**Hand-over note: car-body plant, fixture maintenance**

The plant runs its own welding fixtures and pays for every repair. It wants a pneumatic power clamp with a swinging arm, 63 mm bore size, to press panels onto their locators. Expect 3,000 a year.

**What it must do**
- Clamp with 400 N·m at the arm on 5 bar air. Line peaks reach 8 bar.
- Hold 1,000 N·m when a panel springs or a robot leans on it.
- Stay clamped if the air fails. One fitter must be able to free it by hand, air vented, with the clamp still on its fixture.
- Swing 90° in about a second with 4 kg on the output, arm included.
- Offer tooling positions out to at least 165 mm from the pivot.
- Run three million strokes among weld spatter and grinding dust, with no regreasing.

**What it must fit**
- Brackets with a 50.8 x 57.15 mm hole pattern: 3/8-16 screws on one diagonal, 3/8 in dowels on the other. The clamp's mounting faces are 50.8 mm apart. Brackets end 12 mm behind the rear holes.
- Tool blocks with M10 screws and 8 mm dowels in turn, at 15 mm pitch.
- 1/4 NPT hoses, which arrive from a different side at each station.
- Body no longer than 380 mm; whole clamp, arm included, no thicker than 105 mm.
- No more than 8.5 kg, because one person lifts it into place.

**Repairs**
Their own workshop does them with hand tools. Worn seals and bearings should be catalogue items, and arms get bent and swapped.

**Money and our side**
They will pay about €550. We are a machine shop that buys in castings and forgings. We can't machine two pieces clamped together as a matched pair; each is finished alone. Tooling money covers foundry patterns and two simple dies.

# The design

**From arm torque to a locking linkage**

1. **Load cases.** A 63 mm piston gives 1,560 N at 5 bar (3,117 mm² x 0.5 MPa) and 2,490 N at 8 bar. The arm needs 400 N·m to clamp and 1,000 N·m to hold. The 4 kg payload, all at the arm's tip, asks only 7.7 N·m. Torque is therefore needed at the end of the swing, not through it.

2. **A toggle, not a direct drive.** A rack and pinion would need a pinion of 256 mm radius (400 N·m / 1,560 N), and would let go when the air fails. A check valve would hold only until a seal leaks. A link that reaches dead centre multiplies force just where it is wanted. Stopped 0.4 mm past centre, it locks without air.

3. **A 22 mm crank.** The holding torque passes through two rollers, each rated 23 kN static, so the crank must be at least 1,000 / 46 = 21.7 mm. With a 37 mm link, 90° takes a 56.3 mm stroke. A 37 mm crank would ease the forces, but its 74 mm stroke uses a third more air and makes the body about 376 mm long, almost the whole allowance.

4. **Rollers, not sliding shoes.** At 400 N·m the link carries 18.2 kN. A shoe with friction of 0.1 would drag with 1,820 N, more than the piston has. Two 28 x 13 mm needle track rollers run on hardened tracks instead.

5. **One link in a forked lever.** Two outer links would have to share load across housing halves that we cannot bore as a pair. One 12 mm link with 0.15 mm side play, and crowned rollers, can settle on both tracks.
   - The crank bush is PTFE fabric on steel and needs no grease. It sees 100 MPa against 180 moving, and 250 against 350 static (over 11.4 mm of length).
   - The link's fork bears directly on the 16 mm slider pin. The rod end's bush carries only piston force, 40 MPa at 8 bar (2,490 N / 62 mm², between its chamfers). It is sawn 4.5 mm long from a second crank bush, because a turned bronze one would not be a catalogue item.
   - The slider pin bends to 475 MPa at the holding torque (22.7 kN x 8.4 mm / 402 mm³), so it is through-hardened 100Cr6.

**A head that shuts out spatter**

6. **Two cast steel halves.** A one-piece body would hide the tracks from the grinder and keep the linkage out. Aluminium halves would need separate steel rails. In 42CrMo4 the track is hardened in the casting itself, which saves pieces and serves the price. The mass limit allows a steel head but not a steel cylinder: steel caps, plate and tube would add about 1.7 kg.

7. **Halves finished alone.** Each is machined from its own dowel holes. The upper half's rear dowel hole is a slot, and the gland's pilot has 0.2 mm of play, so small errors don't bind. The dowels carry the upper half's load into the mounted half, so they are hardened.

8. **Stop and release.** A lug on the shaft meets a hardened block, ground to suit each clamp for 0.045 mm of squeeze, so the locked arm doesn't rock. A 15.8 mm button in the nose touches the rod end. Driving it in 12 mm puts the link 18° off centre.

**An arm that can be swapped**

9. **One arm, on one side.** Arms on both sides would make the clamp 108 mm thick. One gives 92 mm.
   - The 30 x 25 mm bar has tool screw holes at 123, 153 and 183 mm. With 1,000 N·m reacted at the last, the weakest section, at the 78 mm dowel hole, sees 225 MPa (5,460 N x 105 mm / 2,550 mm³).
   - A taper screw spreads the shaft's slit octagon, 23 mm across flats, inside the arm. This takes up play that a key would keep. Two M5 holes take a puller.
   - The flats are heavily pressed, so the arm is 42CrMo4 too.

10. **Pivot shaft.** Journals, forked lever and lug are one 16MnCr5 forging, case hardened because the needles run on it. Two 25.4 mm drawn-cup needle bearings carry it. With the tool at 123 mm, the worst place, the one beside the arm sees about 26 kN at the holding torque.

**A cylinder the plant can reseal**

11. **Tie-bolt build.** Four M8 x 140 bolts clamp everything with about 15 kN at 6 N·m, against 2.5 kN of air force. A screwed barrel would need special spanners. The tube is 6063, 3.25 mm thick: 8 MPa of hoop stress at 8 bar. The rod runs in a catalogue bush, 20 x 23 x 20 mm, pressed into an aluminium gland. A bronze gland that is its own bearing could be replaced only from us.

12. **Cushions.** A sleeve ahead of the piston and a spear behind it enter floating seals in the caps. The trapped air leaves past an adjustable needle. The spear is also the piston's nut.

13. **Air.** Each cap has a 1/4 NPT port on all four sides. Three are plugged and one takes the hose. Rear air closes the clamp, front air opens it. There is no wiring. A regulator locked at 5 bar comes with each clamp and goes ahead of the fixture's valve, because 8 bar could lock in far more torque if the shims are set too high. Closing for 400 N·m takes an estimated 4.2 bar at most (1,320 N / 312 N a bar).

**Making it**
- Housing halves: sand cast with at least 1° outside and 2° inside draft, quenched and tempered, milled, track induction hardened and ground.
- Shaft: forged, turned, milled, case hardened, ground. This takes one die.
- Caps: sawn from one extruded section, which takes the other die, then turned and milled.
- Arm: flame cut from plate, milled, octagon broached. Link: laser cut, milled, hardened, ground. Neither needs a die.
- Retainer plate: laser cut, then bored.
- Rod end: milled from bar. Stop block: milled, case hardened, ground.
- Rod, pins, button, piston, gland, tube, cushion parts: turned. Pins and rod are ground; the tube is honed and hard anodised.
- Bought: rollers, needle bearings, crank, pin and rod bushes (the pin bush is sawn to length), thrust washers, seals, wear band, clip, dowels, screws, plugs, regulator.

**Putting it together**
1. Lower half: shaft O-ring, needle bearing, thrust washer, dowels, stop block, first roller.
2. Press the crank pin through lever and link; lower the linkage in.
3. On the bench, hold the rod by its flats. Fit sleeve, piston and spear at one end; front cap, gland with its bush, plate and rod end from the other. Tighten both threads to 50 N·m.
4. Lay the rod unit in, drop in the slider pin, then add button, second roller and washer.
5. Fit the upper half's own shaft O-ring and needle bearing. Grease, seal the split face, close with four M5 screws.
6. Add tube, rear cap and tie bolts, then arm and taper screw.

For service, four bolts free the rear cap and tube and expose the piston seals. The rod seal is harder: the head must be opened to hold the rod's flats.

Pressed parts come out and go in with a screw-driven tool set, which we send with the plant's first clamps: a screw clamp with sleeves, a draw screw and expanding pullers. Of the bearings, bushes and pins that wear, the crank pin is the tightest and takes about 3.7 kN (31 kN of grip x 0.12 friction). An M12 screw gives that at 9 N·m (3.7 kN x 0.2 x 12 mm). A worn needle bearing's needles are picked out first, so that the puller can grip behind the cup's lip.

**Check against the brief**

| Target | Verdict |
|---|---|
| 63 mm bore | Met |
| 400 N·m at 5 bar | To be tested; closing is estimated to need 1,090 to 1,320 N of 1,560 |
| Hold 1,000 N·m | To be tested; rollers at 22.7 of 23 kN, no reserve, so an uneven share overloads one: work out the share, or fit larger rollers; confirm the needle bearings' rating for 26 kN; the octagon sees about 420 MPa of shear (1,000 N·m / 2,390 mm³, taken as a 23 mm round), still to be set against its core strength |
| Locked without air | Met by geometry, 0.4 mm past centre |
| Freed by hand | To be tested; unlocking is estimated at 490 to 800 N, so expect a mallet blow |
| 90° | Met at nominal sizes only; needs 56.2 mm of the 56.3 mm stroke, and each further 0.1 mm lost to tolerances costs about 0.3°. Their sum from slot to rear cap is still to be worked out, and the tube lengthened to suit |
| One second | To be tested with cushions set and the regulator fitted; 175 cm³ of air a stroke |
| 4 kg | Met; the least torque, as closing starts with the piston's rim on the cap, is 27 N·m (2,428 mm² x 0.5 MPa x 22 mm) before seal drag, against 7.7 N·m of weight |
| Tooling at 165 mm | Met, 183 mm |
| Three million strokes | To be tested among spatter and dust, on the first fill of grease; O-rings seal the shaft and button |
| Repairs with hand tools | Met by estimate: piston and rod seals, rollers and arm need only common hand tools; needle bearings, crank pin and bushes need the screw-driven tool set too, and so do the shaft's and cushion needles' O-rings, which lie behind pressed parts. Worn seals and bearings are catalogue items, though the pin bush must be sawn to length |
| 380 mm, 105 mm | Met: 344 mm with the button fully out, 92 mm |
| 8.5 kg | Met by estimate, about 7.3 kg |
| Brackets, tool blocks, hoses | Met; pads reach 13 mm behind the rear holes |
| €550 | Not costed; castings, forging and bought parts have to be priced at 3,000 a year; served by tracks in the casting, plate-cut arm and link, one section for both caps; the regulator, rod bush and tool set add to it |

The front dowel sees an estimated 360 MPa of shear at the holding torque, and more with the tool at 123 mm. That stays open until the worst load is worked out and compared with the dowel's shear strength; if it falls short, the dowel must be thicker.

Weak spots I accept:
- The shims under the tool must stay set for 400 N·m even on an 8 bar line.
- On a 3 bar line they must be set for about 270 N·m.
- There is no seat for a position switch.

One I don't accept: with the shims set higher, the slit octagon loses its fatigue reserve, and a cracked octagon could drop the arm on someone. The regulator limits that torque but doesn't prove the octagon. This need is still missed: before release, the octagon's life has to be worked out at the most torque that 5 bar can lock in, and the model doesn't have an octagon sized for it yet.

design.py (build123d, millimetres) builds the pieces and their assembly, and ends with product, the parts list, where each made piece names the folder of its shop programs. Part 1 of 2:

FILE: design.py
"""Enclosed pneumatic power clamp: 63 mm bore, toggle lock, one side arm. It stands closed."""

from functools import cache
from math import asin, atan2, ceil, cos, degrees, pi, radians, sin, sqrt, tan

from build123d import *


# x runs along the rod, with 0 at the head's flange; y toward the pivot; z along the pivot shaft, from the split face.

# Threads: major diameter and pitch; taper threads have their tap drill too, and are drawn straight at their mean diameter
M5 = (5, 0.8)
M6_FINE = (6, 0.75)
M8 = (8, 1.25)
M14_FINE = (14, 1.5)
UNC_3_8 = (9.525, 25.4 / 16)
NPT_1_4 = (13.2, 25.4 / 18, 11.5)
DRILL_POINT, EDGE, LEAD = 118, 0.3, 0.5  # a broken edge, and a lead-in

# Toggle
PIVOT_X, PIVOT_Y = -134.5, 37
CRANK, LINK = 22, 37
PAST_CENTRE = 0.4  # the slider pin stands this far beyond dead centre, which locks the arm
# Locked, the link is too long by the play in rollers, pins and bearings, and the stop face stands proud on top of that, so the lug is pressed home
LOCK_PLAY, STOP_SQUEEZE = 0.05, 0.045
OPENING = 90
LINK_SPAN = LINK - LOCK_PLAY
LINK_LEAN = asin(PAST_CENTRE / LINK_SPAN)
CRANK_DROP = PIVOT_Y - LINK_SPAN * cos(LINK_LEAN)
CRANK_REACH = sqrt(CRANK**2 - CRANK_DROP**2)
CRANK_ANGLE = 180 + degrees(asin(CRANK_DROP / CRANK))
CRANK_PIN = (PIVOT_X - CRANK_REACH, PIVOT_Y - CRANK_DROP)
SLIDER_X = CRANK_PIN[0] - PAST_CENTRE
OPEN_SLIDER_X = PIVOT_X + CRANK_DROP + sqrt(LINK_SPAN**2 - (PIVOT_Y - CRANK_REACH) ** 2)
STROKE = ceil(10 * (OPEN_SLIDER_X - SLIDER_X)) / 10

# Pins, bushes, link, rollers and rod end
PIN_D, PIN_LEAD, SPIGOT_D, SPIGOT_RELIEF_D, SPIGOT_RELIEF_W = 16, 0.6, 14, 13.6, 0.8
PRESS, SLIP, RUN = 0.02, 0.02, 0.04
BUSH_OD, BUSH_PRESS = 18, 0.03
LINK_T, LINK_R, LINK_FORK, LINK_FORK_DEPTH, SIDE_PLAY = 12, 11, 5, 17, 0.15
TONGUE_T, LEVER_FORK = LINK_FORK - 2 * SIDE_PLAY, LINK_T + 2 * SIDE_PLAY
PIN_BUSH_L = TONGUE_T - 0.2  # sawn from a second crank bush
ROLLER_D, ROLLER_W, ROLLER_EDGE, ROLLER_Z = 28, 13, 0.8, LEVER_FORK / 2
SLIDER_PIN_L = 2 * (ROLLER_Z + ROLLER_W)
TRACK_Y, SLOT_PLAY, SLOT_R, SLOT_ROOT_R = -ROLLER_D / 2, 0.2, 5.5, 1  # the track, away from the pivot, is induction hardened and ground
ROD_END_W, ROD_END_NOSE, ROD_END_SHOULDER, ROD_END_TAIL, NOSE_BEVEL = 22, 13, 15, 43, 5
ROD_END_TAP, ROD_END_DRILL = 20.5, 23

# Housing, outside
HEAD_L, DRAFT, RIB_DRAFT, STOCK, FLANGE_STOCK = 200, 1, 3, 2, 3
SHELF_Z, RIB_Z, PAD_Z, NECK_Z, EAR_Z = 17.5, 24.2, 25.4, 23, 37.5
HALF_W, RIB_HALF_W, NOSE_HALF_W, NOSE_TIP_HALF_W, PAD_W, EAR_W = 38, 18.5, 14, 13, 20.5, 17.5
PAD_FRONT, PAD_REAR, EAR_T, NOSE_PAD_L = -89.5, -13, 9.5, 13.5
FRONT_X, BACK_Y, BEVEL_X, BEVEL_Y = -195, -32.7, -169.5, -19
BULGE_X, BULGE_Y, NECK_Y = -102, 75, 36.5
BODY_END = PAD_FRONT + 12  # inside the mounting block
PLAN = [(BODY_END, BACK_Y, 4), (BODY_END, NECK_Y, 4), (BULGE_X, NECK_Y, 5), (BULGE_X, BULGE_Y, 9), (-138, BULGE_Y, 60), (-186.5, 64, 10),
        (FRONT_X, 40, 30), (FRONT_X, BEVEL_Y, 4), (BEVEL_X, BACK_Y, 6)]
BOSS_R, SEAL_BOSS_R, COLLAR_R = 24.3, 18.5, 30
EDGE_R, SHELF_EDGE_R, RIB_EDGE_R, ROOT_R, NECK_ROOT_R, PAD_R, NOSE_R, VALLEY_R = 2, 1.5, 2.5, 2, 1.5, 3.5, 2.5, 4
POCKET_X, POCKET_L, POCKET_Z, POCKET_DEPTH, POCKET_MOUTH_R = -56.7, 23, 11.8, 8.5, 1.5
MOUNT_X, MOUNT_PITCH, MOUNT_SPAN = -26.5, 50.8, 57.15  # 2 x 2-1/4 in pattern: 3/8-16 on one diagonal, 3/8 dowels on the other
MOUNT_TAPPED = [(MOUNT_X, MOUNT_SPAN / 2), (MOUNT_X - MOUNT_PITCH, -MOUNT_SPAN / 2)]
MOUNT_REAMED = [(x, -y) for x, y in MOUNT_TAPPED]
SCREW_ROW_Y, SCREW_X = -25.3, -110.3
SCREWS = [(-166.5, SCREW_ROW_Y), (SCREW_X, SCREW_ROW_Y), (SCREW_X, 67), (-180, 55)]  # the fourth, under the arm
SCREW_L, SCREW_CLEAR, SCREW_CBORE, SCREW_SEAT_Z = 20, 5.5, 10, 12
SCREW_TAP, SCREW_DRILL = 10, 12
TIE_PITCH, TIE_L, TIE_CLEAR, TIE_TAP = 56.5, 140, 8.5, 12.5  # ISO 15552 bolt square for a 63 bore; 6 N m, with thread locker
TIE_SEAT_D, TIE_SEAT_DEPTH = 13.5, 1.5  # spot faces on the rear cap

# Housing, inside
CORE_DRAFT, CHAMBER_Z = 2, 12.5
CHAMBER = [(-188, 17, 4), (-169.5, 17, 3), (-169.5, 2, 3), (-90, 2, 3), (-90, 30, 5), (-108.5, 30, 8), (-110, 46, 8),
           (-120.5, 53.5, 3), (-120.5, 68.5, 4), (-140, 68.5, 20), (-170, 61, 5), (-172.5, 49, 7), (-188, 43, 5)]
SLOT_Z = SLIDER_PIN_L / 2 + 0.3
SLOT_FRONT, SLOT_REAR = SLIDER_X - ROLLER_D / 2, -78  # closing ends with the rollers against the slot's front
HOLLOW_SIDE, HOLLOW_Z = [(-84, 19, 4), (-70, 19, 4), (-66, 24, 4), (-37, 24, 4), (-33, 19, 4), (-9, 19, 4)], 19
ROD_WAY_W, ROD_WAY_Z = 26, 13
PILOT_D, PILOT_PLAY, PILOT_DEPTH = 32, 0.15, 7
DOWELS, DOWEL_D, DOWEL_L, DOWEL_DEPTH = [(-138.5, -24), (-13, 29)], 6, 16, 8.5  # ISO 8734, hardened: they carry the upper half's load into the mounted half
DOWEL_PLAY, DOWEL_SLOT, DOWEL_PILOT_D, DOWEL_PILOT_DEPTH = 0.02, 1, 5.8, 9.5
JOURNAL_D, CUP_OD, CUP_L = 25.4, 31.75, 11.1  # drawn-cup needle bearing B-167
THRUST_ID, THRUST_OD, THRUST_T = 25.5, 38.1, 0.8  # 1 x 1-1/2 x 1/32 in
THRUST_Z, THRUST_BOSS_D, THRUST_FACE_D = 11.3, 39, 41
CUP_END_Z, SHAFT_SEAL_OD, SHAFT_SEAL_Z, LIP_D = THRUST_Z + CUP_L, 27.9, 24.3, 25.8
# The stop block is pressed into the lower half, and the upper half closes clear over it; its face is ground to suit each clamp, which sets the squeeze.
STOP_FACE, STOP_Y, STOP_W, STOP_L, STOP_Z, STOP_R = 8, 24.5, 10, 12, 14.5, 3
STOP_PRESS, STOP_PLAY, STOP_END_PLAY = 0.04, 0.3, 0.15
STOP_AT = (PIVOT_X + STOP_FACE + STOP_W / 2 - STOP_SQUEEZE, PIVOT_Y + STOP_Y)

# Release button, wide enough for a thumb to follow it into the nose
BUTTON_BORE, BUTTON_TIP_BORE, BUTTON_PLAY, BUTTON_PROUD, BUTTON_TRAVEL = 16, 8, 0.2, 6, 12
BUTTON_FREE = 0.5  # it can go this much further out, so its clip never keeps the toggle from locking
CLIP_GROOVE_D, CLIP_GROOVE_W, CLIP_OD, CLIP_T, CLIP_LAND = 5, 0.8, 11, 0.7, 1.2  # DIN 6799 size 5
BUTTON_X, BUTTON_END = -HEAD_L - BUTTON_PROUD, SLIDER_X - ROD_END_NOSE
BUTTON_L = BUTTON_END - BUTTON_X
CLIP_WALL = BUTTON_END - CLIP_LAND - CLIP_GROOVE_W - BUTTON_FREE
BUTTON_WALL_T, BUTTON_BORE_END = 5, -184.5
STEP_WALL = CLIP_WALL - BUTTON_WALL_T
STEP_POCKET_W, STEP_POCKET_Z, CLIP_POCKET_W, CLIP_POCKET_L, CLIP_POCKET_Z = 22, 8.5, 18, 10, 6
BUTTON_SEAL_AT, BUTTON_SEAL_D, SMALL_GROOVE = BUTTON_PROUD + 1, 13.5, 2

# Pivot shaft; its lever is forked round the link
HUB_R, HUB_Z, LEVER_R = 17, 10.4, 14
FORK_FLOOR, FORK_ROOT_R, FORK_ANGLE = 8.5, 1, 197  # its floor lies along the link where that comes nearest
LEVER_EYES = [(PIN_D - PRESS, -HUB_Z, -LEVER_FORK / 2), (SPIGOT_D - PRESS, LEVER_FORK / 2, HUB_Z)]  # diameter, from, to
CRANK_PIN_END = HUB_Z - 0.2
LUG_TOP, LUG_BACK, LUG_ROOT_R = 27.5, -3, 5.5
RELIEF_W, RELIEF_D = 1.1, 25
JOURNAL_LEAD_D, JOURNAL_LEAD_L = 24.6, 1.5  # 15 degrees, for needles and O-ring
ARM_Z, ARM_T = 25.9, 25
SHAFT_TOP, SHAFT_BOTTOM = ARM_Z + ARM_T, -25
OCTAGON, SLIT_W = 23, 1.2
OCTAGON_PLAY, OCTAGON_ROOT_R, SLIT_DEPTH, SLIT_END_D = 0.03, 1, 16, 3
EXPANDER_L, EXPANDER_PROUD, EXPANDER_HEX, EXPANDER_TAP, EXPANDER_DRILL = 12.7, 3, 6.35, 12.5, 15

# Arm, from the pivot
ARM_L, ARM_HUB_R, TOOL_FACE, ARM_W = 195, 23.3, -24, 30
ARM_STEP_X, ARM_STEP_Y, ARM_STEP_R, HEEL_R, THROAT_R, ARM_EDGE = -17.5, 49, 3, 34, 10, 0.6
TOOL_PITCH, TOOL_FIRST, TOOL_SCREW_D, TOOL_DOWEL_D = 15, ARM_L - 12, 11, 8  # NAAMS row: M10 screws and 8 mm dowels in turn
TOOL_SCREWS = [TOOL_FIRST - k * TOOL_PITCH for k in (0, 2, 4)]
TOOL_DOWELS = [TOOL_FIRST - k * TOOL_PITCH for k in (1, 3, 5, 7)]
SOCKET_LEAD_D = 26.2
PULLER_R, PULLER_ANGLE, PULLER_TAP, PULLER_DRILL = 15.5, 141, 10, 12.5

# Cylinder
BORE, TUBE_OD, TUBE_FREE = 63, 69.5, 62.5
PLATE_T, PLATE_W, CORNER_R = 10, 74.5, 9
CAP_W, CAP_FLAT, FRONT_CAP_L, REAR_CAP_L = 76, 52, 30, 28.5
AXIS_Z = CAP_W / 2
FRONT_FACE = PLATE_T + FRONT_CAP_L
REAR_FACE = FRONT_FACE + TUBE_FREE
FRONT_RECESS, REAR_RECESS, TUBE_PLAY = 3, 4.5, 0.1
TUBE_L = FRONT_RECESS + TUBE_FREE + REAR_RECESS
TUBE_STEP_D, TUBE_STEP_L = 65.6, 1.15  # the tie bolts squeeze the O-ring endwise on this step, until the tube seats
TUBE_LEAD, TUBE_LEAD_L = 0.5, 1.4  # 20 degrees, for the piston's lips
FRONT_PORT, REAR_PORT, TOP_PORT_Y, NEEDLE_Y = 12, 13.5, -6, 11.7
PLUG_HEAD_D, PLUG_HEX, PORT_SEAT_D = 16.7, 7.94, 17
PLUG_HEAD_L, PLUG_L, PORT_TAP, PORT_DRILL = 2, 10, 12.5, 15
PASSAGE_D, PASSAGE_DEPTH, PASSAGE_OFFSET = 6, 30, 2  # it passes behind the cushion seal
MANIFOLD_SPAN, MANIFOLD_TAP, MANIFOLD_DRILL = 35, 8, 10  # M5 holes for a valve block over a side port
# A cushion seal floats in its groove: trapped air presses its back on the seat, and supply air lifts it off and passes through its notches
SPEAR_D, CUSHION_BORE, CUSHION_MOUTH, REAR_BORE_DEPTH = 24, 25, 28, 24
CUSHION_SEAL_OD, CUSHION_SEAL_L, CUSHION_NOTCH_W, CUSHION_NOTCH_DEPTH = 32, 4.5, 4, 1.2
CUSHION_LAND, CUSHION_GROOVE_D, CUSHION_GROOVE_W, CUSHION_BACK, GALLERY_D, GALLERY_W = 1.2, 33.5, 5, 1.5, 29, 6.8
CUSHION_SEAT = CUSHION_LAND + CUSHION_GROOVE_W
RETAINER_D, RETAINER_ID, RETAINER_T, RETAINER_PRESS = 11, 6, 3, 0.05
NEEDLE_BORE, NEEDLE_BORE_DEPTH, NEEDLE_LEAD_D, NEEDLE_LEAD_ANGLE = 8, 11.7, 9, 60
NEEDLE_TAP, NEEDLE_DRILL = 21.5, 24.5
SEAT_D, SEAT_DEPTH, BYPASS_D, BYPASS_Z = 3.5, 33, 2.5, 15
NEEDLE_SUNK, NEEDLE_HEAD_L, NEEDLE_THREAD_END, NEEDLE_STEM_END, NEEDLE_L = 4.5, 6, 15, 18.5, 22.5
NEEDLE_SHUT, NEEDLE_OPEN = -360, 360 * (NEEDLE_SUNK - RETAINER_T) / M6_FINE[1]  # degrees: onto the seat, and out to the retainer
NEEDLE_HEAD_D, NEEDLE_SEAL_D, NEEDLE_SEAL_AT, NEEDLE_STEM_D, NEEDLE_TIP_D = 7.85, 5.5, 2.8, 4.2, 2
NEEDLE_SLOT_W, NEEDLE_SLOT_DEPTH, NEEDLE_RELIEF_D, NEEDLE_RELIEF_W = 1, 1.5, 4.9, 2

# Gland, rod and piston
ROD_D, ROD_PLAY, ROD_THREAD_L, THREAD_RELIEF_D, THREAD_RELIEF_W = 20, 0.08, 18, 11.8, 3.15
ROD_NECK_D, ROD_NECK_L, ROD_LEAD_L, ROD_FLATS, ROD_FLATS_L, THREAD_LEAD = 19, 11, 2, 17, 10, 1.2  # the seal's lip passes clear over the spanner flats
GLAND_D, GLAND_L, GLAND_NOSE, GLAND_PLAY = 36, 11, 6, 0.05
GLAND_BORE, ROD_BUSH_OD, ROD_BUSH_L = 20.4, 23, 20  # the rod runs in the bush, and clear of the gland itself
GLAND_SEAL_D, GLAND_SEAL_AT, ROD_SEAL_D, ROD_SEAL_AT, ROD_SEAL_W = 33.5, 4, 26, 2.5, 4.15
PISTON_D, PISTON_T, PISTON_GROOVE_D, PISTON_LAND, LIP_GROOVE = 62.6, 13, 57, 1.2, 2.65
DISH_D, DISH_DEPTH = 54, 0.8  # open, the piston rests on its rim, and the air reaches the rest of its back
BAND_GROOVE_D, BAND_GROOVE_W, STUB_SEAL_D = 60, 3.15, 16.5
SLEEVE_L, SPEAR_L, SPEAR_LEAD, SPEAR_TIP_D = 15, 19.8, 3, 22
SPEAR_KEY, SPEAR_KEY_PLAY, SPEAR_KEY_DEPTH, CHIP_GROOVE_D = 14, 0.1, 5.5, 16.5
STUB_D, STUB_PLAY, STUB_THREAD_L = 14, 0.05, 12
PISTON_X = REAR_FACE + REAR_RECESS - STROKE - PISTON_T  # 0.7 short of the front cap when the toggle is locked
ROD_X = SLIDER_X + ROD_END_TAIL
ROD_L = PISTON_X - SLEEVE_L - ROD_X
STUB_L = SLEEVE_L + PISTON_T - DISH_DEPTH + STUB_THREAD_L

# O-rings: bore, cord
CORD = 1.5
O_RINGS = {"Shaft": (25, CORD), "Button": (BUTTON_SEAL_D, CORD), "Piston": (STUB_D, CORD), "Gland": (GLAND_SEAL_D, CORD), "Tube": (65, CORD), "Needle": (NEEDLE_SEAL_D, CORD)}

# Ratings
WORKING_BAR, TOP_BAR = 5, 8
THRUST_A_BAR = pi * BORE**2 / 4 / 10
# At the clamping torque the link carries 18.2 kN, which is 100 MPa on the crank bush. With a give of 0.3 mm at the crank pin, and a friction there of 0.06 to 0.14,
# closing takes an estimated 1,090 to 1,320 N at the piston, and unlocking 490 to 800 N.
# The holding torque brings the rollers to their static rating; the shims are set for the clamping torque, whatever the pressure.
CLAMPING_NM, HOLDING_NM, PAYLOAD_KG = 400, 1000, 4


def tap_drill(thread):
    """The stock drill for a thread."""
    d = thread[2] if len(thread) > 2 else thread[0] - thread[1]
    step = 0.05 if d <= 13 else 0.25
    return round(round(d / step) * step, 2)


def point_of(d):
    """The length of a twist drill's point."""
    return d / 2 / tan(radians(DRILL_POINT / 2))


def outline(corners, plane=Plane.XY):
    """A sketch through corners (u, v), or (u, v, radius) where the corner is rounded."""
    with BuildSketch(plane) as sketch:
        area = sum(a[0] * b[1] - b[0] * a[1] for a, b in zip(corners, corners[1:] + corners[:1]))
        Polygon(*[c[:2] for c in (corners if area > 0 else corners[::-1])], align=None)
        for u, v, radius in (c for c in corners if len(c) == 3):
            fillet(sketch.vertices().sort_by_distance((u, v, 0))[0], radius)
    return sketch.sketch


def half_section(corners):
    """The (diameter, z) outline of a round piece, ready to revolve about z."""
    return outline([(d / 2, *rest) for d, *rest in corners], Plane.XZ)


def turned(corners):
    with BuildPart() as body:
        revolve(half_section(corners), Axis.Z)
    return body.part


def groove(d, root, at, width):
    return [(d, at), (root, at), (root, at + width), (d, at + width)]


@cache
def stepped_hole(*steps, mouth=EDGE):
    """A hole down from z = 0: steps of (diameter, depth, flat floor or not), with a chamfered mouth."""
    corners = [(0, 0), (steps[0][0] + 2 * mouth, 0)] + ([(steps[0][0], -mouth)] if mouth else [])
    for (d, depth, flat), following in zip(steps, [s[0] for s in steps[1:]] + [0]):
        corners += [(d, -depth), (following, -depth - (0 if flat else point_of(d - following)))]
    with BuildPart() as hole:
        revolve(half_section(corners), Axis.Z)
    return hole.part


def tapped_hole(thread, tap, drill, mouth=EDGE):
    return stepped_hole((thread[0], tap, True), (tap_drill(thread), drill, False), mouth=mouth)


def drafted(corners, top, edge=EDGE_R, angle=DRAFT):
    """A block of the casting that rises from the parting with draft; its top edges are rounded."""
    parting = Plane.XY.offset(-STOCK)
    with BuildPart() as block:
        extrude(outline(corners, parting), top + STOCK)
        draft(block.faces().sort_by(Axis.Z)[1:-1], parting, angle)
        if edge:
            fillet(block.edges().group_by(Axis.Z)[-1], edge)
    return block.part


def hollowed(corners, top, edge=EDGE_R):
    return drafted(corners, top, edge, CORE_DRAFT)


def rectangle(x0, x1, y0, y1, radius):
    return [(x0, y0, radius), (x1, y0, radius), (x1, y1, radius), (x0, y1, radius)]


# ---------------------------------------------------------------- head


def cast_body():
    """The shelf, the rib over the guide slot, and the pivot boss that grows out of the rib."""
    plan = [(BODY_END - 2, -RIB_HALF_W, 4), (BODY_END - 2, RIB_HALF_W, 4), (PIVOT_X + BOSS_R, RIB_HALF_W, 4), (PIVOT_X + BOSS_R, PIVOT_Y + BOSS_R, BOSS_R - 1),
            (PIVOT_X - BOSS_R, PIVOT_Y + BOSS_R, BOSS_R - 1), (PIVOT_X - BOSS_R, RIB_HALF_W, 4), (-HEAD_L - 10, RIB_HALF_W, 4), (-HEAD_L - 10, -RIB_HALF_W, 4)]
    foot = Plane.XY.offset(SHELF_Z)
    with BuildPart() as rib:
        extrude(outline(plan, foot), RIB_Z - SHELF_Z)
        draft(rib.faces().sort_by(Axis.Z)[1:-1], foot, RIB_DRAFT)
        fillet(rib.edges().group_by(Axis.Z)[-1], RIB_EDGE_R)
        with BuildSketch(foot):
            Rectangle(3 * HEAD_L, HEAD_L)
        extrude(amount=-SHELF_Z - STOCK)
        fillet(rib.faces().filter_by(Plane.XY).sort_by(Axis.Z)[1].inner_wires()[0].edges(), ROOT_R)
        add(drafted(PLAN, RIB_Z + 0.2, RIB_EDGE_R), mode=Mode.INTERSECT)
        walls = rib.faces().filter_by(lambda face: face.bounding_box().min.Z < 0 < face.bounding_box().max.Z)
        fillet(walls.edges().filter_by_position(Axis.Z, SHELF_Z - 0.01, SHELF_Z + 0.01), SHELF_EDGE_R)
    return rib.part


def cast_flange():
    """Two ears for the tie bolts, with a round collar between them."""
    lean = (EAR_Z + STOCK) * tan(radians(DRAFT))
    inner, parting = HALF_W - EAR_W, Plane.XY.offset(-STOCK)
    with BuildPart() as flange:
        with BuildSketch(Plane.YZ.offset(FLANGE_STOCK)) as section:
            for side in (1, -1):
                add(outline([(side * HALF_W, -STOCK), (side * (HALF_W - lean), EAR_Z, PAD_R), (side * (inner + lean), EAR_Z, PAD_R), (side * inner, -STOCK)]))
            Circle(COLLAR_R)
            with Locations((0, -STOCK)):
                Rectangle(4 * HALF_W, 2 * HALF_W, align=(Align.CENTER, Align.MAX), mode=Mode.SUBTRACT)
            for side in (1, -1):
                fillet(section.vertices().sort_by_distance((side * inner, sqrt(COLLAR_R**2 - inner**2), 0))[0], VALLEY_R)
        extrude(amount=-FLANGE_STOCK - EAR_T - lean)
        draft([flange.faces().sort_by(Axis.X)[0], flange.faces().sort_by(Axis.X)[-1]], parting, DRAFT)
        fillet(flange.faces().sort_by(Axis.X)[0].edges().sort_by(Axis.Z)[1:], RIB_EDGE_R)
    return flange.part


def side_walls():
    return drafted(rectangle(-HEAD_L, HEAD_L, -HALF_W, HALF_W, PAD_R), EAR_Z + STOCK, 0)


def cast_mount():
    """The mounting block, its two pads and the flange, with blended roots; the neck dips between each pad and its ear."""
    inner, wide, front = HALF_W - PAD_W, HALF_W + 2 * PAD_R, PAD_FRONT + PAD_R
    section = [(wide, -STOCK), (wide, NECK_Z), (inner + 8, NECK_Z, 10), (inner + 3, RIB_Z, 10)]
    with BuildPart() as mount:
        extrude(outline(section + [(-y, *rest) for y, *rest in section[::-1]], Plane.YZ.offset(front)), -EAR_T / 2 - front)
        for side in (1, -1):
            add(drafted(rectangle(PAD_FRONT, PAD_REAR, side * inner, side * HALF_W, PAD_R), PAD_Z + STOCK, 0))
        add(cast_flange())
        for root in ((-EAR_T, 0, RIB_Z), (POCKET_X, inner, RIB_Z), (POCKET_X, -inner, RIB_Z)):
            fillet(mount.edges().sort_by_distance(root)[0], NECK_ROOT_R)
        add(side_walls(), mode=Mode.INTERSECT)
    return mount.part


@cache
def cast_outside():
    """The upper half as cast, with stock on split face, flange and pads."""
    with BuildPart() as casting:
        # shelf, guide rib and pivot boss
        add(cast_body())
        with BuildSketch(Plane.XY.offset(SHELF_Z)):
            with Locations((PIVOT_X, PIVOT_Y)):
                Circle(SEAL_BOSS_R)
        extrude(amount=PAD_Z + STOCK - SHELF_Z, taper=RIB_DRAFT)
        fillet(casting.faces().filter_by(Plane.XY).sort_by(Axis.Z)[-2].inner_wires()[0].edges(), ROOT_R)
        # nose
        nose = [(-HEAD_L, NOSE_TIP_HALF_W, NOSE_R), (NOSE_PAD_L - HEAD_L, NOSE_HALF_W, PAD_R)]
        add(drafted(nose + [(x, -y, r) for x, y, r in nose[::-1]], PAD_Z + STOCK, 0))
        fillet(casting.edges().sort_by_distance((NOSE_PAD_L - HEAD_L, 0, RIB_Z))[0], ROOT_R)
        add(cast_mount())
    return casting.part


def edge_pockets():
    """The room in each side wall, with its rounded mouth."""
    def room(side, extra):
        x = POCKET_L / 2 + extra
        return hollowed(rectangle(POCKET_X - x, POCKET_X + x, side * (HALF_W - POCKET_DEPTH - extra), side * (HALF_W + 8), 3), POCKET_Z + extra)

    with BuildPart() as walls:
        add(side_walls())
        for side in (1, -1):
            add(room(side, 0), mode=Mode.SUBTRACT)
            fillet(walls.edges().sort_by_distance((POCKET_X, side * HALF_W, POCKET_Z))[0], POCKET_MOUTH_R)
    with BuildPart() as pockets:
        add([room(side, 2 * POCKET_MOUTH_R) for side in (1, -1)])
        add(walls.part, mode=Mode.SUBTRACT)
    return pockets.part


@cache
def cast_hollows():
    """The rooms that the core leaves, with stock in slot and bearing seat."""
    with BuildPart() as rooms:
        # lever chamber, slot, hollow and rod way
        add(hollowed(CHAMBER, CHAMBER_Z))
        add(hollowed(rectangle(SLOT_FRONT + STOCK, SLOT_REAR, TRACK_Y + STOCK, -TRACK_Y - STOCK, 4), SLOT_Z - STOCK))
        add(hollowed(HOLLOW_SIDE + [(x, -y, r) for x, y, r in HOLLOW_SIDE[::-1]], HOLLOW_Z))
        add(hollowed(rectangle(MOUNT_X, 20, -ROD_WAY_W / 2, ROD_WAY_W / 2, 11), ROD_WAY_Z, 10))
        # bearing seat
        with Locations((PIVOT_X, PIVOT_Y)):
            foot = THRUST_BOSS_D + 3 * ROOT_R
            add(turned([(0, THRUST_Z - STOCK), (THRUST_BOSS_D, THRUST_Z - STOCK), (THRUST_BOSS_D + 0.6, CHAMBER_Z, ROOT_R), (foot, CHAMBER_Z), (foot, SHELF_Z), (0, SHELF_Z)]), mode=Mode.SUBTRACT)
            add(turned([(0, 0), (CUP_OD - 3, 0), (CUP_OD - 5, CUP_END_Z - STOCK, 3), (0, CUP_END_Z - STOCK)]))
        add(edge_pockets())
    return rooms.part


def slot_outline(stock=0):
    return outline(rectangle(SLOT_FRONT, SLOT_REAR, TRACK_Y + stock, SLOT_PLAY - TRACK_Y, SLOT_R))


def guide_slot():
    with BuildPart() as slot:
        extrude(slot_outline(), SLOT_Z)
        fillet(slot.edges().group_by(Axis.Z)[-1], SLOT_ROOT_R)
    return slot.part


def step_pocket_outline():
    return outline(rectangle(BUTTON_BORE_END, STEP_WALL, -STEP_POCKET_W / 2, STEP_POCKET_W / 2, STOP_R))


def clip_pocket_outline():
    return outline(rectangle(CLIP_WALL, CLIP_WALL + CLIP_POCKET_L, -CLIP_POCKET_W / 2, CLIP_POCKET_W / 2, STOP_R))


def dowel_slot_outline():
    """It points at the other dowel."""
    (xa, ya), (xb, yb) = DOWELS
    with BuildSketch() as slot:
        with Locations((xb, yb)):
            SlotCenterToCenter(DOWEL_SLOT, DOWEL_D + DOWEL_PLAY, rotation=degrees(atan2(yb - ya, xb - xa)))
    return slot.sketch


def stop_outline(play=0, at=(0, 0)):
    a, b = (STOP_W + play) / 2, (STOP_L + play) / 2
    return outline(rectangle(at[0] - a, at[0] + a, at[1] - b, at[1] + b, STOP_R + play / 2))


@cache
def housing_half():
    """All that is machined alike in both halves."""
    with BuildPart() as half:
        add(cast_outside())
        add(cast_hollows(), mode=Mode.SUBTRACT)
        split(bisect_by=Plane.XY)
        split(bisect_by=Plane.YZ, keep=Keep.BOTTOM)
        extrude(outline(rectangle(-HEAD_L - 10, PAD_REAR + 1, -2 * HALF_W, 3 * HALF_W, 1), Plane.XY.offset(PAD_Z)), 2 * STOCK, mode=Mode.SUBTRACT)
        # guide slot, bearing seat, button way and pilot bore
        add(guide_slot(), mode=Mode.SUBTRACT)
        with Locations((PIVOT_X, PIVOT_Y)):
            seat = [(0, 0), (THRUST_FACE_D, 0), (THRUST_FACE_D, THRUST_Z), (CUP_OD + 2 * LEAD, THRUST_Z), (CUP_OD, THRUST_Z + LEAD), (CUP_OD, CUP_END_Z),
                            (SHAFT_SEAL_OD, CUP_END_Z), (SHAFT_SEAL_OD, SHAFT_SEAL_Z), (LIP_D, SHAFT_SEAL_Z), (LIP_D, PAD_Z), (0, PAD_Z)]
            add(turned(seat), mode=Mode.SUBTRACT)
        extrude(step_pocket_outline(), STEP_POCKET_Z, mode=Mode.SUBTRACT)
        extrude(clip_pocket_outline(), CLIP_POCKET_Z, mode=Mode.SUBTRACT)
        pilot = PILOT_D + PILOT_PLAY
        for d, x0, x1 in ((BUTTON_BORE, BUTTON_X, BUTTON_BORE_END + 1), (BUTTON_TIP_BORE, STEP_WALL - 1, CLIP_WALL + 1), (pilot, -PILOT_DEPTH, 0)):
            with BuildSketch(Plane.YZ.offset(x0)):
                Circle(d / 2)
            extrude(amount=x1 - x0, mode=Mode.SUBTRACT)
        with Locations(Plane.YZ):
            add(turned([(0, 0), (pilot + 2 * LEAD, 0), (pilot, -LEAD), (0, -LEAD)]), mode=Mode.SUBTRACT)
        # tie-bolt threads and mounting holes
        with Locations(*[Plane.YZ * Pos(side * TIE_PITCH / 2, TIE_PITCH / 2) for side in (1, -1)]):
            add(stepped_hole((M8[0], TIE_TAP, True)), mode=Mode.SUBTRACT)
        with Locations(*[(x, y, PAD_Z) for x, y in MOUNT_TAPPED + MOUNT_REAMED]):
            add(stepped_hole((UNC_3_8[0], PAD_Z, True)), mode=Mode.SUBTRACT)
    return half.part


def make_upper_housing():
    with BuildPart() as housing:
        add(housing_half())
        with Locations(*[(x, y, PAD_Z) for x, y in SCREWS]):
            add(stepped_hole((SCREW_CBORE, PAD_Z - SCREW_SEAT_Z, True), (SCREW_CLEAR, PAD_Z, True), mouth=0), mode=Mode.SUBTRACT)
        with Locations(*[Location((x, y, 0), (180, 0, 0)) for x, y in DOWELS]):
            add(stepped_hole((DOWEL_D + DOWEL_PLAY, DOWEL_DEPTH, True), (DOWEL_PILOT_D, DOWEL_PILOT_DEPTH, False)), mode=Mode.SUBTRACT)
        extrude(dowel_slot_outline(), DOWEL_DEPTH, mode=Mode.SUBTRACT)
        extrude(stop_outline(STOP_PLAY, STOP_AT), STOP_Z + STOP_END_PLAY, mode=Mode.SUBTRACT)
    return housing.part


def make_lower_housing():
    with BuildPart() as housing:
        add(housing_half())
        mirror(about=Plane.XY, mode=Mode.REPLACE)
        with Locations(*SCREWS):
            add(tapped_hole(M5, SCREW_TAP, SCREW_DRILL), mode=Mode.SUBTRACT)
        with Locations(*DOWELS):
            add(stepped_hole((DOWEL_D - PRESS, DOWEL_DEPTH, True), (DOWEL_PILOT_D, DOWEL_PILOT_DEPTH, False)), mode=Mode.SUBTRACT)
        extrude(stop_outline(-STOP_PRESS, STOP_AT), -STOP_Z, mode=Mode.SUBTRACT)
    return housing.part


def make_stop_block():
    with BuildPart() as block:
        extrude(stop_outline(), STOP_Z, both=True)
        chamfer(block.faces().filter_by(Plane.XY).edges(), LEAD)
    return block.part


BUTTON_D, BUTTON_TIP_D = BUTTON_BORE - BUTTON_PLAY, BUTTON_TIP_BORE - BUTTON_PLAY
BUTTON_CLIP_AT, BUTTON_STEP_AT = CLIP_WALL + BUTTON_FREE - BUTTON_X, STEP_WALL - BUTTON_TRAVEL - BUTTON_X


def make_release_button():
    with BuildPart() as button:
        revolve(half_section([(0, 0), (BUTTON_D - 2 * LEAD, 0), (BUTTON_D, LEAD), *groove(BUTTON_D, BUTTON_SEAL_D, BUTTON_SEAL_AT, SMALL_GROOVE),
                              (BUTTON_D, BUTTON_STEP_AT - LEAD), (BUTTON_D - 2 * LEAD, BUTTON_STEP_AT), (BUTTON_TIP_D, BUTTON_STEP_AT),
                              *groove(BUTTON_TIP_D, CLIP_GROOVE_D, BUTTON_CLIP_AT, CLIP_GROOVE_W), (BUTTON_TIP_D, BUTTON_L - LEAD), (BUTTON_TIP_D - 2 * LEAD, BUTTON_L), (0, BUTTON_L)]), Axis.Z)
    return button.part


# ---------------------------------------------------------------- toggle


def polar(r, angle):
    return r * cos(radians(angle)), r * sin(radians(angle))


def lever_outline():
    """Hub, lever eye and stop lug, about the pivot."""
    eye, spread = Vector(polar(CRANK, CRANK_ANGLE)), 90 - degrees(asin((HUB_R - LEVER_R) / CRANK))
    with BuildSketch() as lever:
        Circle(HUB_R)
        with Locations(eye):
            Circle(LEVER_R)
        left, right = CRANK_ANGLE - spread, CRANK_ANGLE + spread
        Polygon(polar(HUB_R, left), eye + Vector(polar(LEVER_R, left)), eye + Vector(polar(LEVER_R, right)), polar(HUB_R, right), align=None)
        flank = Vector(polar(HUB_R, left)) + (eye + Vector(polar(LEVER_R, left)) - Vector(polar(HUB_R, left))) * 0.2
        add(outline([(STOP_FACE, 0), (STOP_FACE, LUG_TOP, 1.5), (LUG_BACK, LUG_TOP, 3), (flank.X, flank.Y), (0, 0)]))
        fillet(lever.vertices().sort_by_distance((STOP_FACE, sqrt(HUB_R**2 - STOP_FACE**2), 0))[0], LUG_ROOT_R)
        fillet(lever.vertices().sort_by_distance(flank)[0], 2 * LUG_ROOT_R)
    return lever.sketch


def octagon(flats):
    with BuildSketch() as sketch:
        RegularPolygon(flats / 2, 8, major_radius=False, rotation=22.5)
    return sketch.sketch


def drive_end():
    """The octagon, blended into its shoulder: a slip fit in the arm, until the expander spreads it."""
    with BuildPart() as end:
        with BuildSketch(Plane.XY.offset(SHAFT_BOTTOM)):
            Circle(JOURNAL_D)
        extrude(amount=ARM_Z - SHAFT_BOTTOM)
        extrude(Plane.XY.offset(ARM_Z) * octagon(OCTAGON - OCTAGON_PLAY), ARM_T)
        fillet([edge for face in end.faces() for wire in face.inner_wires() for edge in wire.edges()], OCTAGON_ROOT_R)
        chamfer(end.edges().group_by(Axis.Z)[-1], LEAD)
    return end.part


def make_pivot_shaft():
    journal, eye = JOURNAL_D, polar(CRANK, CRANK_ANGLE)
    with BuildPart() as shaft:
        revolve(half_section([(0, SHAFT_BOTTOM), (journal - 2 * LEAD, SHAFT_BOTTOM), (journal, SHAFT_BOTTOM + 2 * LEAD), (journal, -HUB_Z - RELIEF_W), (RELIEF_D, -HUB_Z - RELIEF_W),
                              (RELIEF_D, HUB_Z + RELIEF_W), (journal, HUB_Z + RELIEF_W), (journal, ARM_Z - JOURNAL_LEAD_L), (JOURNAL_LEAD_D, ARM_Z), (JOURNAL_LEAD_D, SHAFT_TOP), (0, SHAFT_TOP)]), Axis.Z)
        add(drive_end(), mode=Mode.INTERSECT)
        with Locations((0, 0, SHAFT_TOP)):
            add(tapped_hole(NPT_1_4, EXPANDER_TAP, EXPANDER_DRILL, 2 * LEAD), mode=Mode.SUBTRACT)
            Box(SLIT_W, 2 * OCTAGON, 2 * SLIT_DEPTH, mode=Mode.SUBTRACT)
        with Locations((0, 0, SHAFT_TOP - SLIT_DEPTH)):
            Cylinder(SLIT_END_D / 2, 2 * OCTAGON, rotation=(90, 0, 0), mode=Mode.SUBTRACT)
        # hub and forked lever; the crank pin is oiled, and pressed into both cheeks up to its shoulder
        extrude(lever_outline(), HUB_Z, both=True)
        fork = outline(rectangle(FORK_FLOOR, 2 * CRANK, -LEVER_FORK / 2, LEVER_FORK / 2, FORK_ROOT_R), Plane.XZ.rotated((0, 0, FORK_ANGLE)))
        extrude(fork, 2 * CRANK, both=True, mode=Mode.SUBTRACT)
        for d, low, high in LEVER_EYES:
            with Locations(Location((*eye, low), (180, 0, 0))):
                add(stepped_hole((d, high - low, True)), mode=Mode.SUBTRACT)
    return shaft.part


def rod_end_outline():
    """The nose is bevelled to clear the floor of the link's fork."""
    y, nose = ROD_END_W / 2, -ROD_END_NOSE
    return outline([(ROD_END_TAIL, -y), (ROD_END_TAIL, y), (nose + NOSE_BEVEL, y), (nose, y - NOSE_BEVEL), (nose, NOSE_BEVEL - y), (nose + NOSE_BEVEL, -y)])


def make_rod_end():
    with BuildPart() as block:
        extrude(rod_end_outline(), TONGUE_T / 2, both=True)
        with BuildSketch(Plane.YZ.offset(ROD_END_SHOULDER)):
            Rectangle(ROD_END_W, ROD_END_W)
        extrude(amount=ROD_END_TAIL - ROD_END_SHOULDER)
        with Locations((0, 0, TONGUE_T / 2)):
            add(stepped_hole((BUSH_OD, TONGUE_T, True)), mode=Mode.SUBTRACT)
        with Locations(Plane.YZ.offset(ROD_END_TAIL)):
            add(tapped_hole(M14_FINE, ROD_END_TAP, ROD_END_DRILL, LEAD), mode=Mode.SUBTRACT)
    return block.part


def link_outline():
    """From the slider pin, along x to the crank pin."""
    with BuildSketch() as link:
        with Locations((LINK / 2, 0)):
            SlotCenterToCenter(LINK, 2 * LINK_R)
    return link.sketch


def make_link():  # its fork bears on the slider pin beside the rollers, so the rod end's bush carries only the piston's force
    with BuildPart() as link:
        extrude(link_outline(), LINK_T / 2, both=True)
        with BuildSketch(Plane.XZ):
            SlotOverall(2 * LINK_FORK_DEPTH, LINK_FORK)
        extrude(amount=2 * LINK_R, both=True, mode=Mode.SUBTRACT)
        for d, x in ((PIN_D + SLIP, 0), (BUSH_OD, LINK)):
            with Locations((x, 0, LINK_T / 2)):
                add(stepped_hole((d, LINK_T, True), mouth=LEAD), mode=Mode.SUBTRACT)
    return link.part


def make_crank_pin():
    end, shoulder = CRANK_PIN_END, LEVER_FORK / 2
    with BuildPart() as pin:
        revolve(half_section([(0, -end), (PIN_D - 2 * EDGE, -end), (PIN_D, EDGE - end), (PIN_D, shoulder - EDGE), (PIN_D - 2 * EDGE, shoulder), (SPIGOT_RELIEF_D, shoulder),
                              (SPIGOT_RELIEF_D, shoulder + SPIGOT_RELIEF_W), (SPIGOT_D, shoulder + SPIGOT_RELIEF_W), (SPIGOT_D, end - EDGE), (SPIGOT_D - 2 * EDGE, end), (0, end)]), Axis.Z)
    return pin.part


def make_slider_pin():  # it slips in by hand, and lies between the floors of the two slots
    with BuildPart() as pin:
        Cylinder(PIN_D / 2, SLIDER_PIN_L)
        chamfer(pin.edges().filter_by(GeomType.CIRCLE), PIN_LEAD)
    return pin.part


def arm_outline(stock=0):
    """The arm about its pivot; stock stands on tool face, step and tip."""
    back = TOOL_FACE - ARM_W
    with BuildSketch() as arm:
        add(outline([(0, -ARM_HUB_R), (0, ARM_HUB_R), (ARM_STEP_X, ARM_HUB_R, THROAT_R), (ARM_STEP_X, ARM_STEP_Y + stock), (TOOL_FACE + stock, ARM_STEP_Y + stock, ARM_STEP_R),
                     (TOOL_FACE + stock, ARM_L + stock), (back, ARM_L + stock), (back, -ARM_HUB_R, HEEL_R)]))
        Circle(ARM_HUB_R)
    return arm.sketch


def make_arm():
    with BuildPart() as arm:
        extrude(arm_outline(), ARM_T)
        chamfer(arm.edges().group_by(Axis.Z)[0] + arm.edges().group_by(Axis.Z)[-1], ARM_EDGE)
        extrude(octagon(OCTAGON), ARM_T, mode=Mode.SUBTRACT)
        add(turned([(0, 0), (SOCKET_LEAD_D, 0), (0, SOCKET_LEAD_D / 2)]), mode=Mode.SUBTRACT)  # lead-in
        with Locations((0, 0, ARM_T)):
            with PolarLocations(PULLER_R, 2, PULLER_ANGLE):
                add(tapped_hole(M5, PULLER_TAP, PULLER_DRILL), mode=Mode.SUBTRACT)
        for d, row in ((TOOL_SCREW_D, TOOL_SCREWS), (TOOL_DOWEL_D, TOOL_DOWELS)):
            with Locations(*[Plane.YZ.offset(TOOL_FACE) * Pos(y, ARM_T / 2) for y in row]):
                add(stepped_hole((d, ARM_W, True), mouth=EDGE), mode=Mode.SUBTRACT)
    return arm.part


# ---------------------------------------------------------------- cylinder

TIES = [(a * TIE_PITCH / 2, b * TIE_PITCH / 2) for a, b in ((1, 1), (-1, 1), (-1, -1), (1, -1))]


def plate_outline():
    return outline(rectangle(-PLATE_W / 2, PLATE_W / 2, -PLATE_W / 2, PLATE_W / 2, CORNER_R))


def make_retainer_plate():
    with BuildPart() as plate:
        extrude(plate_outline(), PLATE_T)
        with Locations(*TIES):
            Hole(TIE_CLEAR / 2)
        with Locations((0, 0, PLATE_T)):
            add(stepped_hole((PILOT_D, PLATE_T, True), mouth=LEAD), mode=Mode.SUBTRACT)
    return plate.part


def cap_corners():
    """The extruded section: four flats that stand a little proud of the rounded corners."""
    a, b, c = CAP_W / 2, CAP_FLAT / 2, PLATE_W / 2
    corners, quarter = [], [(a, -b), (a, b), (c, b), (c, c, CORNER_R), (b, c)]
    for _ in range(4):
        corners += quarter
        quarter = [(-v, u, *radius) for u, v, *radius in quarter]
    return corners


def cap_bore(recess):
    """(diameter, depth) from the tube's side: tube recess, cushion-seal groove, its land, and the gallery that the ports open into."""
    pilot, seat = TUBE_OD + TUBE_PLAY, recess + CUSHION_SEAT
    return [(pilot + 2 * EDGE, 0), (pilot, EDGE), (pilot, recess), (CUSHION_MOUTH + 2 * EDGE, recess), (CUSHION_MOUTH, recess + EDGE), (CUSHION_MOUTH, recess + CUSHION_LAND),
            (CUSHION_GROOVE_D, recess + CUSHION_LAND), (CUSHION_GROOVE_D, seat), (CUSHION_BORE, seat), *groove(CUSHION_BORE, GALLERY_D, seat + CUSHION_BACK, GALLERY_W)]


def cap_faces(x):
    """Where the ports enter a cap: top, two sides, underside."""
    return {"top": Plane((x, TOP_PORT_Y, CAP_W / 2), (1, 0, 0), (0, 0, 1)), "near": Plane((x, -CAP_W / 2, 0), (1, 0, 0), (0, -1, 0)),
            "far": Plane((x, CAP_W / 2, 0), (1, 0, 0), (0, 1, 0)), "under": Plane((x, 0, -CAP_W / 2), (1, 0, 0), (0, 0, -1))}


def cap(way, length, recess, port, bore):
    """A cap along x, its tube side at x = 0 and its body toward way."""
    faces = cap_faces(way * port)
    with BuildPart() as body:
        extrude(outline(cap_corners(), Plane.YZ), length, dir=(way, 0, 0))
        revolve(outline([(way * depth, d / 2) for d, depth in [(0, 0), *cap_bore(recess), *bore]]), Axis.X, mode=Mode.SUBTRACT)
        with Locations(*[Plane.YZ * Pos(y, z) for y, z in TIES]):
            Cylinder(TIE_CLEAR / 2, 2 * length, mode=Mode.SUBTRACT)
        with Locations(*faces.values()):  # 1/4-18 NPT
            add(stepped_hole((PORT_SEAT_D, PLUG_HEAD_L, True), (NPT_1_4[0], PORT_TAP, True), (tap_drill(NPT_1_4), PORT_DRILL, True)), mode=Mode.SUBTRACT)
            with Locations((way * PASSAGE_OFFSET, 0)):
                add(stepped_hole((PASSAGE_D, PASSAGE_DEPTH, False), mouth=0), mode=Mode.SUBTRACT)
        with Locations(faces["near"], faces["far"]):
            with Locations((0, MANIFOLD_SPAN / 2), (0, -MANIFOLD_SPAN / 2)):
                add(tapped_hole(M5, MANIFOLD_TAP, MANIFOLD_DRILL), mode=Mode.SUBTRACT)
        with Locations((way * port, NEEDLE_Y, CAP_W / 2)):
            add(stepped_hole((RETAINER_D, RETAINER_T, True), (NEEDLE_BORE, NEEDLE_BORE_DEPTH, True), (M6_FINE[0], NEEDLE_TAP, True),
                             (tap_drill(M6_FINE), NEEDLE_DRILL, False), (SEAT_D, SEAT_DEPTH, False)), mode=Mode.SUBTRACT)
            lead = (NEEDLE_LEAD_D - NEEDLE_BORE) / 2 / tan(radians(NEEDLE_LEAD_ANGLE / 2))
            add(turned([(0, -RETAINER_T), (NEEDLE_LEAD_D, -RETAINER_T), (NEEDLE_BORE, -RETAINER_T - lead), (0, -RETAINER_T - lead)]), mode=Mode.SUBTRACT)  # for the O-ring
        with Locations(Plane((0, NEEDLE_Y, BYPASS_Z), z_dir=(-way, 0, 0))):
            add(stepped_hole((BYPASS_D, port, False), mouth=0), mode=Mode.SUBTRACT)
    return body.part


def make_front_cap():
    shoulder = FRONT_CAP_L - GLAND_L
    return cap(-1, FRONT_CAP_L, FRONT_RECESS, FRONT_PORT,
               [(CUSHION_BORE, shoulder), (GLAND_D, shoulder), (GLAND_D, FRONT_CAP_L - 2 * LEAD), (GLAND_D + 2 * LEAD, FRONT_CAP_L), (0, FRONT_CAP_L)])


def make_rear_cap():
    with BuildPart() as body:
        add(cap(1, REAR_CAP_L, REAR_RECESS, REAR_PORT, [(CUSHION_BORE, REAR_BORE_DEPTH), (0, REAR_BORE_DEPTH)]))
        with Locations(*[Plane.YZ.offset(REAR_CAP_L) * Pos(y, z) for y, z in TIES]):
            add(stepped_hole((TIE_SEAT_D, TIE_SEAT_DEPTH, True), mouth=0), mode=Mode.SUBTRACT)
    return body.part


def hexagon(flats, z, rotation=30):
    with BuildSketch(Plane.XY.offset(z)) as socket:
        RegularPolygon(flats / 2, 6, major_radius=False, rotation=rotation)
    return socket.sketch


def make_tube():
    end = [(BORE, TUBE_LEAD_L), (BORE + 2 * TUBE_LEAD, 0), (TUBE_STEP_D, 0), (TUBE_STEP_D, TUBE_STEP_L), (TUBE_OD, TUBE_STEP_L)]
    with BuildPart() as tube:
        revolve(half_section(end + [(d, TUBE_L - z) for d, z in end[::-1]]), Axis.Z)
    return tube.part


GLAND_END = GLAND_NOSE + PLATE_T + GLAND_L

def make_gland():
    nose, body, shoulder = PILOT_D - GLAND_PLAY, GLAND_D - GLAND_PLAY, GLAND_END - GLAND_L
    outside = [(nose - 2 * LEAD, 0), (nose, LEAD), (nose, shoulder), (body, shoulder), *groove(body, GLAND_SEAL_D, shoulder + GLAND_SEAL_AT, SMALL_GROOVE),
               (body, GLAND_END - LEAD), (body - 2 * LEAD, GLAND_END)]
    # the bush's bore runs into the seal's groove, where a puller can grip behind the bush
    inside = [(GLAND_BORE + 2 * LEAD, 0), (GLAND_BORE, LEAD), *groove(GLAND_BORE, ROD_SEAL_D, ROD_SEAL_AT, ROD_SEAL_W)[:3], (ROD_BUSH_OD, ROD_SEAL_AT + ROD_SEAL_W),
              (ROD_BUSH_OD, GLAND_END - LEAD), (ROD_BUSH_OD + 2 * LEAD, GLAND_END)]
    with BuildPart() as gland:
        revolve(half_section(outside + inside[::-1]), Axis.Z)
    return gland.part


def make_piston_rod():  # held by its flats, it takes 50 N m on each thread, against a shoulder and with thread locker
    d, stub, thread, end = ROD_D - ROD_PLAY, STUB_D - STUB_PLAY, M14_FINE[0], ROD_L + STUB_L
    start = end - STUB_THREAD_L
    with BuildPart() as rod:
        revolve(half_section([(0, -ROD_THREAD_L), (thread - 2 * THREAD_LEAD, -ROD_THREAD_L), (thread, THREAD_LEAD - ROD_THREAD_L), (thread, -THREAD_RELIEF_W), (THREAD_RELIEF_D, -THREAD_RELIEF_W),
                              (THREAD_RELIEF_D, 0), (ROD_NECK_D, 0), (ROD_NECK_D, ROD_NECK_L), (d, ROD_NECK_L + ROD_LEAD_L), (d, ROD_L), (stub, ROD_L),
                              (stub, start - THREAD_RELIEF_W), (THREAD_RELIEF_D, start - THREAD_RELIEF_W), (THREAD_RELIEF_D, start), (thread, start),
                              (thread, end - THREAD_LEAD), (thread - 2 * THREAD_LEAD, end), (0, end)]), Axis.Z)
        with PolarLocations(ROD_FLATS / 2, 2):
            Box(ROD_D, ROD_D, 2 * ROD_FLATS_L, align=(Align.MIN, Align.CENTER, Align.CENTER), mode=Mode.SUBTRACT)
    return rod.part


PISTON_SEALS = (PISTON_LAND, PISTON_T - PISTON_LAND - LIP_GROOVE)
BAND_AT = (PISTON_T - BAND_GROOVE_W) / 2


def make_piston():
    with BuildPart() as piston:
        revolve(half_section([(STUB_SEAL_D, 0), (PISTON_D - 2 * EDGE, 0), (PISTON_D, EDGE), *groove(PISTON_D, PISTON_GROOVE_D, PISTON_SEALS[0], LIP_GROOVE),
                              *groove(PISTON_D, BAND_GROOVE_D, BAND_AT, BAND_GROOVE_W), *groove(PISTON_D, PISTON_GROOVE_D, PISTON_SEALS[1], LIP_GROOVE),
                              (PISTON_D, PISTON_T - EDGE), (PISTON_D - 2 * EDGE, PISTON_T), (DISH_D + 2 * DISH_DEPTH, PISTON_T), (DISH_D, PISTON_T - DISH_DEPTH),
                              (STUB_D, PISTON_T - DISH_DEPTH), (STUB_D, SMALL_GROOVE), (STUB_SEAL_D, SMALL_GROOVE)]), Axis.Z)
    return piston.part


def make_cushion_sleeve():
    with BuildPart() as sleeve:
        revolve(half_section([(STUB_D + 2 * LEAD, 0), (SPEAR_TIP_D, 0), (SPEAR_D, SPEAR_LEAD), (SPEAR_D, SLEEVE_L), (STUB_D, SLEEVE_L), (STUB_D, LEAD)]), Axis.Z)
    return sleeve.part


def make_cushion_spear():  # it is the piston's nut, too, and has a socket for a hex key
    floor = SPEAR_L - SPEAR_KEY_DEPTH
    with BuildPart() as spear:
        revolve(half_section([(M14_FINE[0], 0), (SPEAR_D, 0), (SPEAR_D, SPEAR_L - SPEAR_LEAD), (SPEAR_TIP_D, SPEAR_L), (M14_FINE[0], SPEAR_L),
                              *groove(M14_FINE[0], CHIP_GROOVE_D, floor, -SMALL_GROOVE)]), Axis.Z)
        extrude(hexagon(SPEAR_KEY + SPEAR_KEY_PLAY, SPEAR_L, 0), -SPEAR_KEY_DEPTH, mode=Mode.SUBTRACT)
    return spear.part


def make_cushion_needle():
    thread, relief = M6_FINE[0], NEEDLE_HEAD_L + NEEDLE_RELIEF_W
    down = [(0, 0), (NEEDLE_HEAD_D - 2 * EDGE, 0), (NEEDLE_HEAD_D, EDGE), *groove(NEEDLE_HEAD_D, NEEDLE_SEAL_D, NEEDLE_SEAL_AT, SMALL_GROOVE), (NEEDLE_HEAD_D, NEEDLE_HEAD_L),
            (NEEDLE_RELIEF_D, NEEDLE_HEAD_L), (NEEDLE_RELIEF_D, relief), (thread, relief), (thread, NEEDLE_THREAD_END - LEAD), (thread - 2 * LEAD, NEEDLE_THREAD_END),
            (NEEDLE_STEM_D, NEEDLE_THREAD_END), (NEEDLE_STEM_D, NEEDLE_STEM_END), (NEEDLE_TIP_D, NEEDLE_L), (0, NEEDLE_L)]
    with BuildPart() as needle:
        revolve(half_section([(d, -z) for d, z in down]), Axis.Z)
        Box(2 * NEEDLE_HEAD_D, NEEDLE_SLOT_W, 2 * NEEDLE_SLOT_DEPTH, mode=Mode.SUBTRACT)
    return needle.part


def make_needle_retainer():
    d = RETAINER_D + RETAINER_PRESS
    with BuildPart() as ring:
        revolve(half_section([(RETAINER_ID, 0), (d - 2 * EDGE, 0), (d, EDGE), (d, RETAINER_T), (RETAINER_ID, RETAINER_T)]), Axis.Z)
    return ring.part


# ---------------------------------------------------------------- bought parts


def cap_screw(d, length, head, key):
    with BuildPart() as screw:
        revolve(half_section([(0, -length), (d - 1.2, -length), (d, 0.6 - length), (d, 0), (head, 0), (head, 0.9 * d), (head - 0.17 * d, d), (0, d)]), Axis.Z)
        extrude(hexagon(key, d), -0.55 * d, mode=Mode.SUBTRACT)
    return screw.part


def make_housing_screw():
    return cap_screw(M5[0], SCREW_L, 8.5, 4)


def make_tie_bolt():
    return cap_screw(M8[0], TIE_L, 13, 6)


def socket_plug(length, key, head):
    """head: its (diameter, z) corners, from the thread up."""
    d = NPT_1_4[0]
    with BuildPart() as plug:
        revolve(half_section([(0, -length), (d - 1.6, -length), (d, 0.8 - length), *head, (0, 0)]), Axis.Z)
        extrude(hexagon(key, 0), -0.55 * length, mode=Mode.SUBTRACT)
    return plug.part


def make_port_plug():
    return socket_plug(PLUG_L, PLUG_HEX, [(NPT_1_4[0], -PLUG_HEAD_L), (PLUG_HEAD_D, -PLUG_HEAD_L), (PLUG_HEAD_D, -0.9), (PLUG_HEAD_D - 3.4, 0)])


def make_expander():
    return socket_plug(EXPANDER_L, EXPANDER_HEX, [(NPT_1_4[0], -0.9), (NPT_1_4[0] - 1.8, 0)])


def make_dowel():
    with BuildPart() as dowel:
        Cylinder(DOWEL_D / 2, DOWEL_L, align=(Align.CENTER, Align.CENTER, Align.MIN))
        chamfer(dowel.edges().filter_by(GeomType.CIRCLE), 0.6)
    return dowel.part


def ring(inside, outside, length):
    with BuildPart() as body:
        revolve(half_section([(inside, 0), (outside, 0), (outside, length), (inside, length)]), Axis.Z)
    return body.part


def make_needle_bearing():
    return ring(JOURNAL_D + 0.02, CUP_OD + BUSH_PRESS, CUP_L)  # a drawn cup comes oversize, and its seat closes it


def make_track_roller():  # its slight crown is not drawn
    with BuildPart() as roller:
        add(ring(PIN_D + SLIP, ROLLER_D, ROLLER_W))
        chamfer(roller.edges().filter_by(GeomType.CIRCLE).group_by(SortBy.RADIUS)[-1], ROLLER_EDGE)
    return roller.part


def plain_bush(inside, outside, length):
    with BuildPart() as bush:
        Cylinder((outside + BUSH_PRESS) / 2, length)
        Hole(inside / 2)
        chamfer(bush.edges().filter_by(GeomType.CIRCLE), EDGE)
    return bush.part


def make_crank_bush():
    return plain_bush(PIN_D + RUN, BUSH_OD, LINK_T)


def make_pin_bush():
    return plain_bush(PIN_D + RUN, BUSH_OD, PIN_BUSH_L)


def make_rod_bush():
    return plain_bush(ROD_D, ROD_BUSH_OD, ROD_BUSH_L)


def make_thrust_washer():
    return ring(THRUST_ID, THRUST_OD, THRUST_T)


def make_wear_band():
    with BuildPart() as band:
        add(ring(BAND_GROOVE_D, BORE - 0.06, BAND_GROOVE_W - 0.15))
        Box(2, BORE, 2 * BAND_GROOVE_W, align=(Align.CENTER, Align.MIN, Align.CENTER), mode=Mode.SUBTRACT)
    return band.part


def make_button_clip():
    with BuildPart() as clip:
        with BuildSketch():
            Circle(CLIP_OD / 2)
            Circle(CLIP_GROOVE_D / 2, mode=Mode.SUBTRACT)
            Rectangle(CLIP_OD, 0.82 * CLIP_GROOVE_D, align=(Align.MIN, Align.CENTER), mode=Mode.SUBTRACT)
        extrude(amount=CLIP_T)
    return clip.part


@cache
def o_ring(name):
    bore, cord = O_RINGS[name]
    with BuildPart() as seal:
        Torus((bore + cord) / 2, cord / 2)
    return seal.part


def lip_seal(inside, outside, groove_w):
    """A U-cup with its lips free, open toward +z; it lies in a groove that starts at z = 0."""
    h, s = groove_w - 0.25, outside - inside
    with BuildPart() as seal:
        revolve(half_section([(inside + 0.06 * s, 0), (outside - 0.06 * s, 0), (outside + 0.08 * s, h), (outside - 0.22 * s, h), (inside + 0.5 * s, 0.5 * h),
                              (inside + 0.22 * s, h), (inside - 0.08 * s, h)]), Axis.Z)
    return seal.part


def make_piston_seal():
    return lip_seal(PISTON_GROOVE_D, BORE, LIP_GROOVE)


def make_rod_seal():
    return lip_seal(ROD_D, ROD_SEAL_D, ROD_SEAL_W)
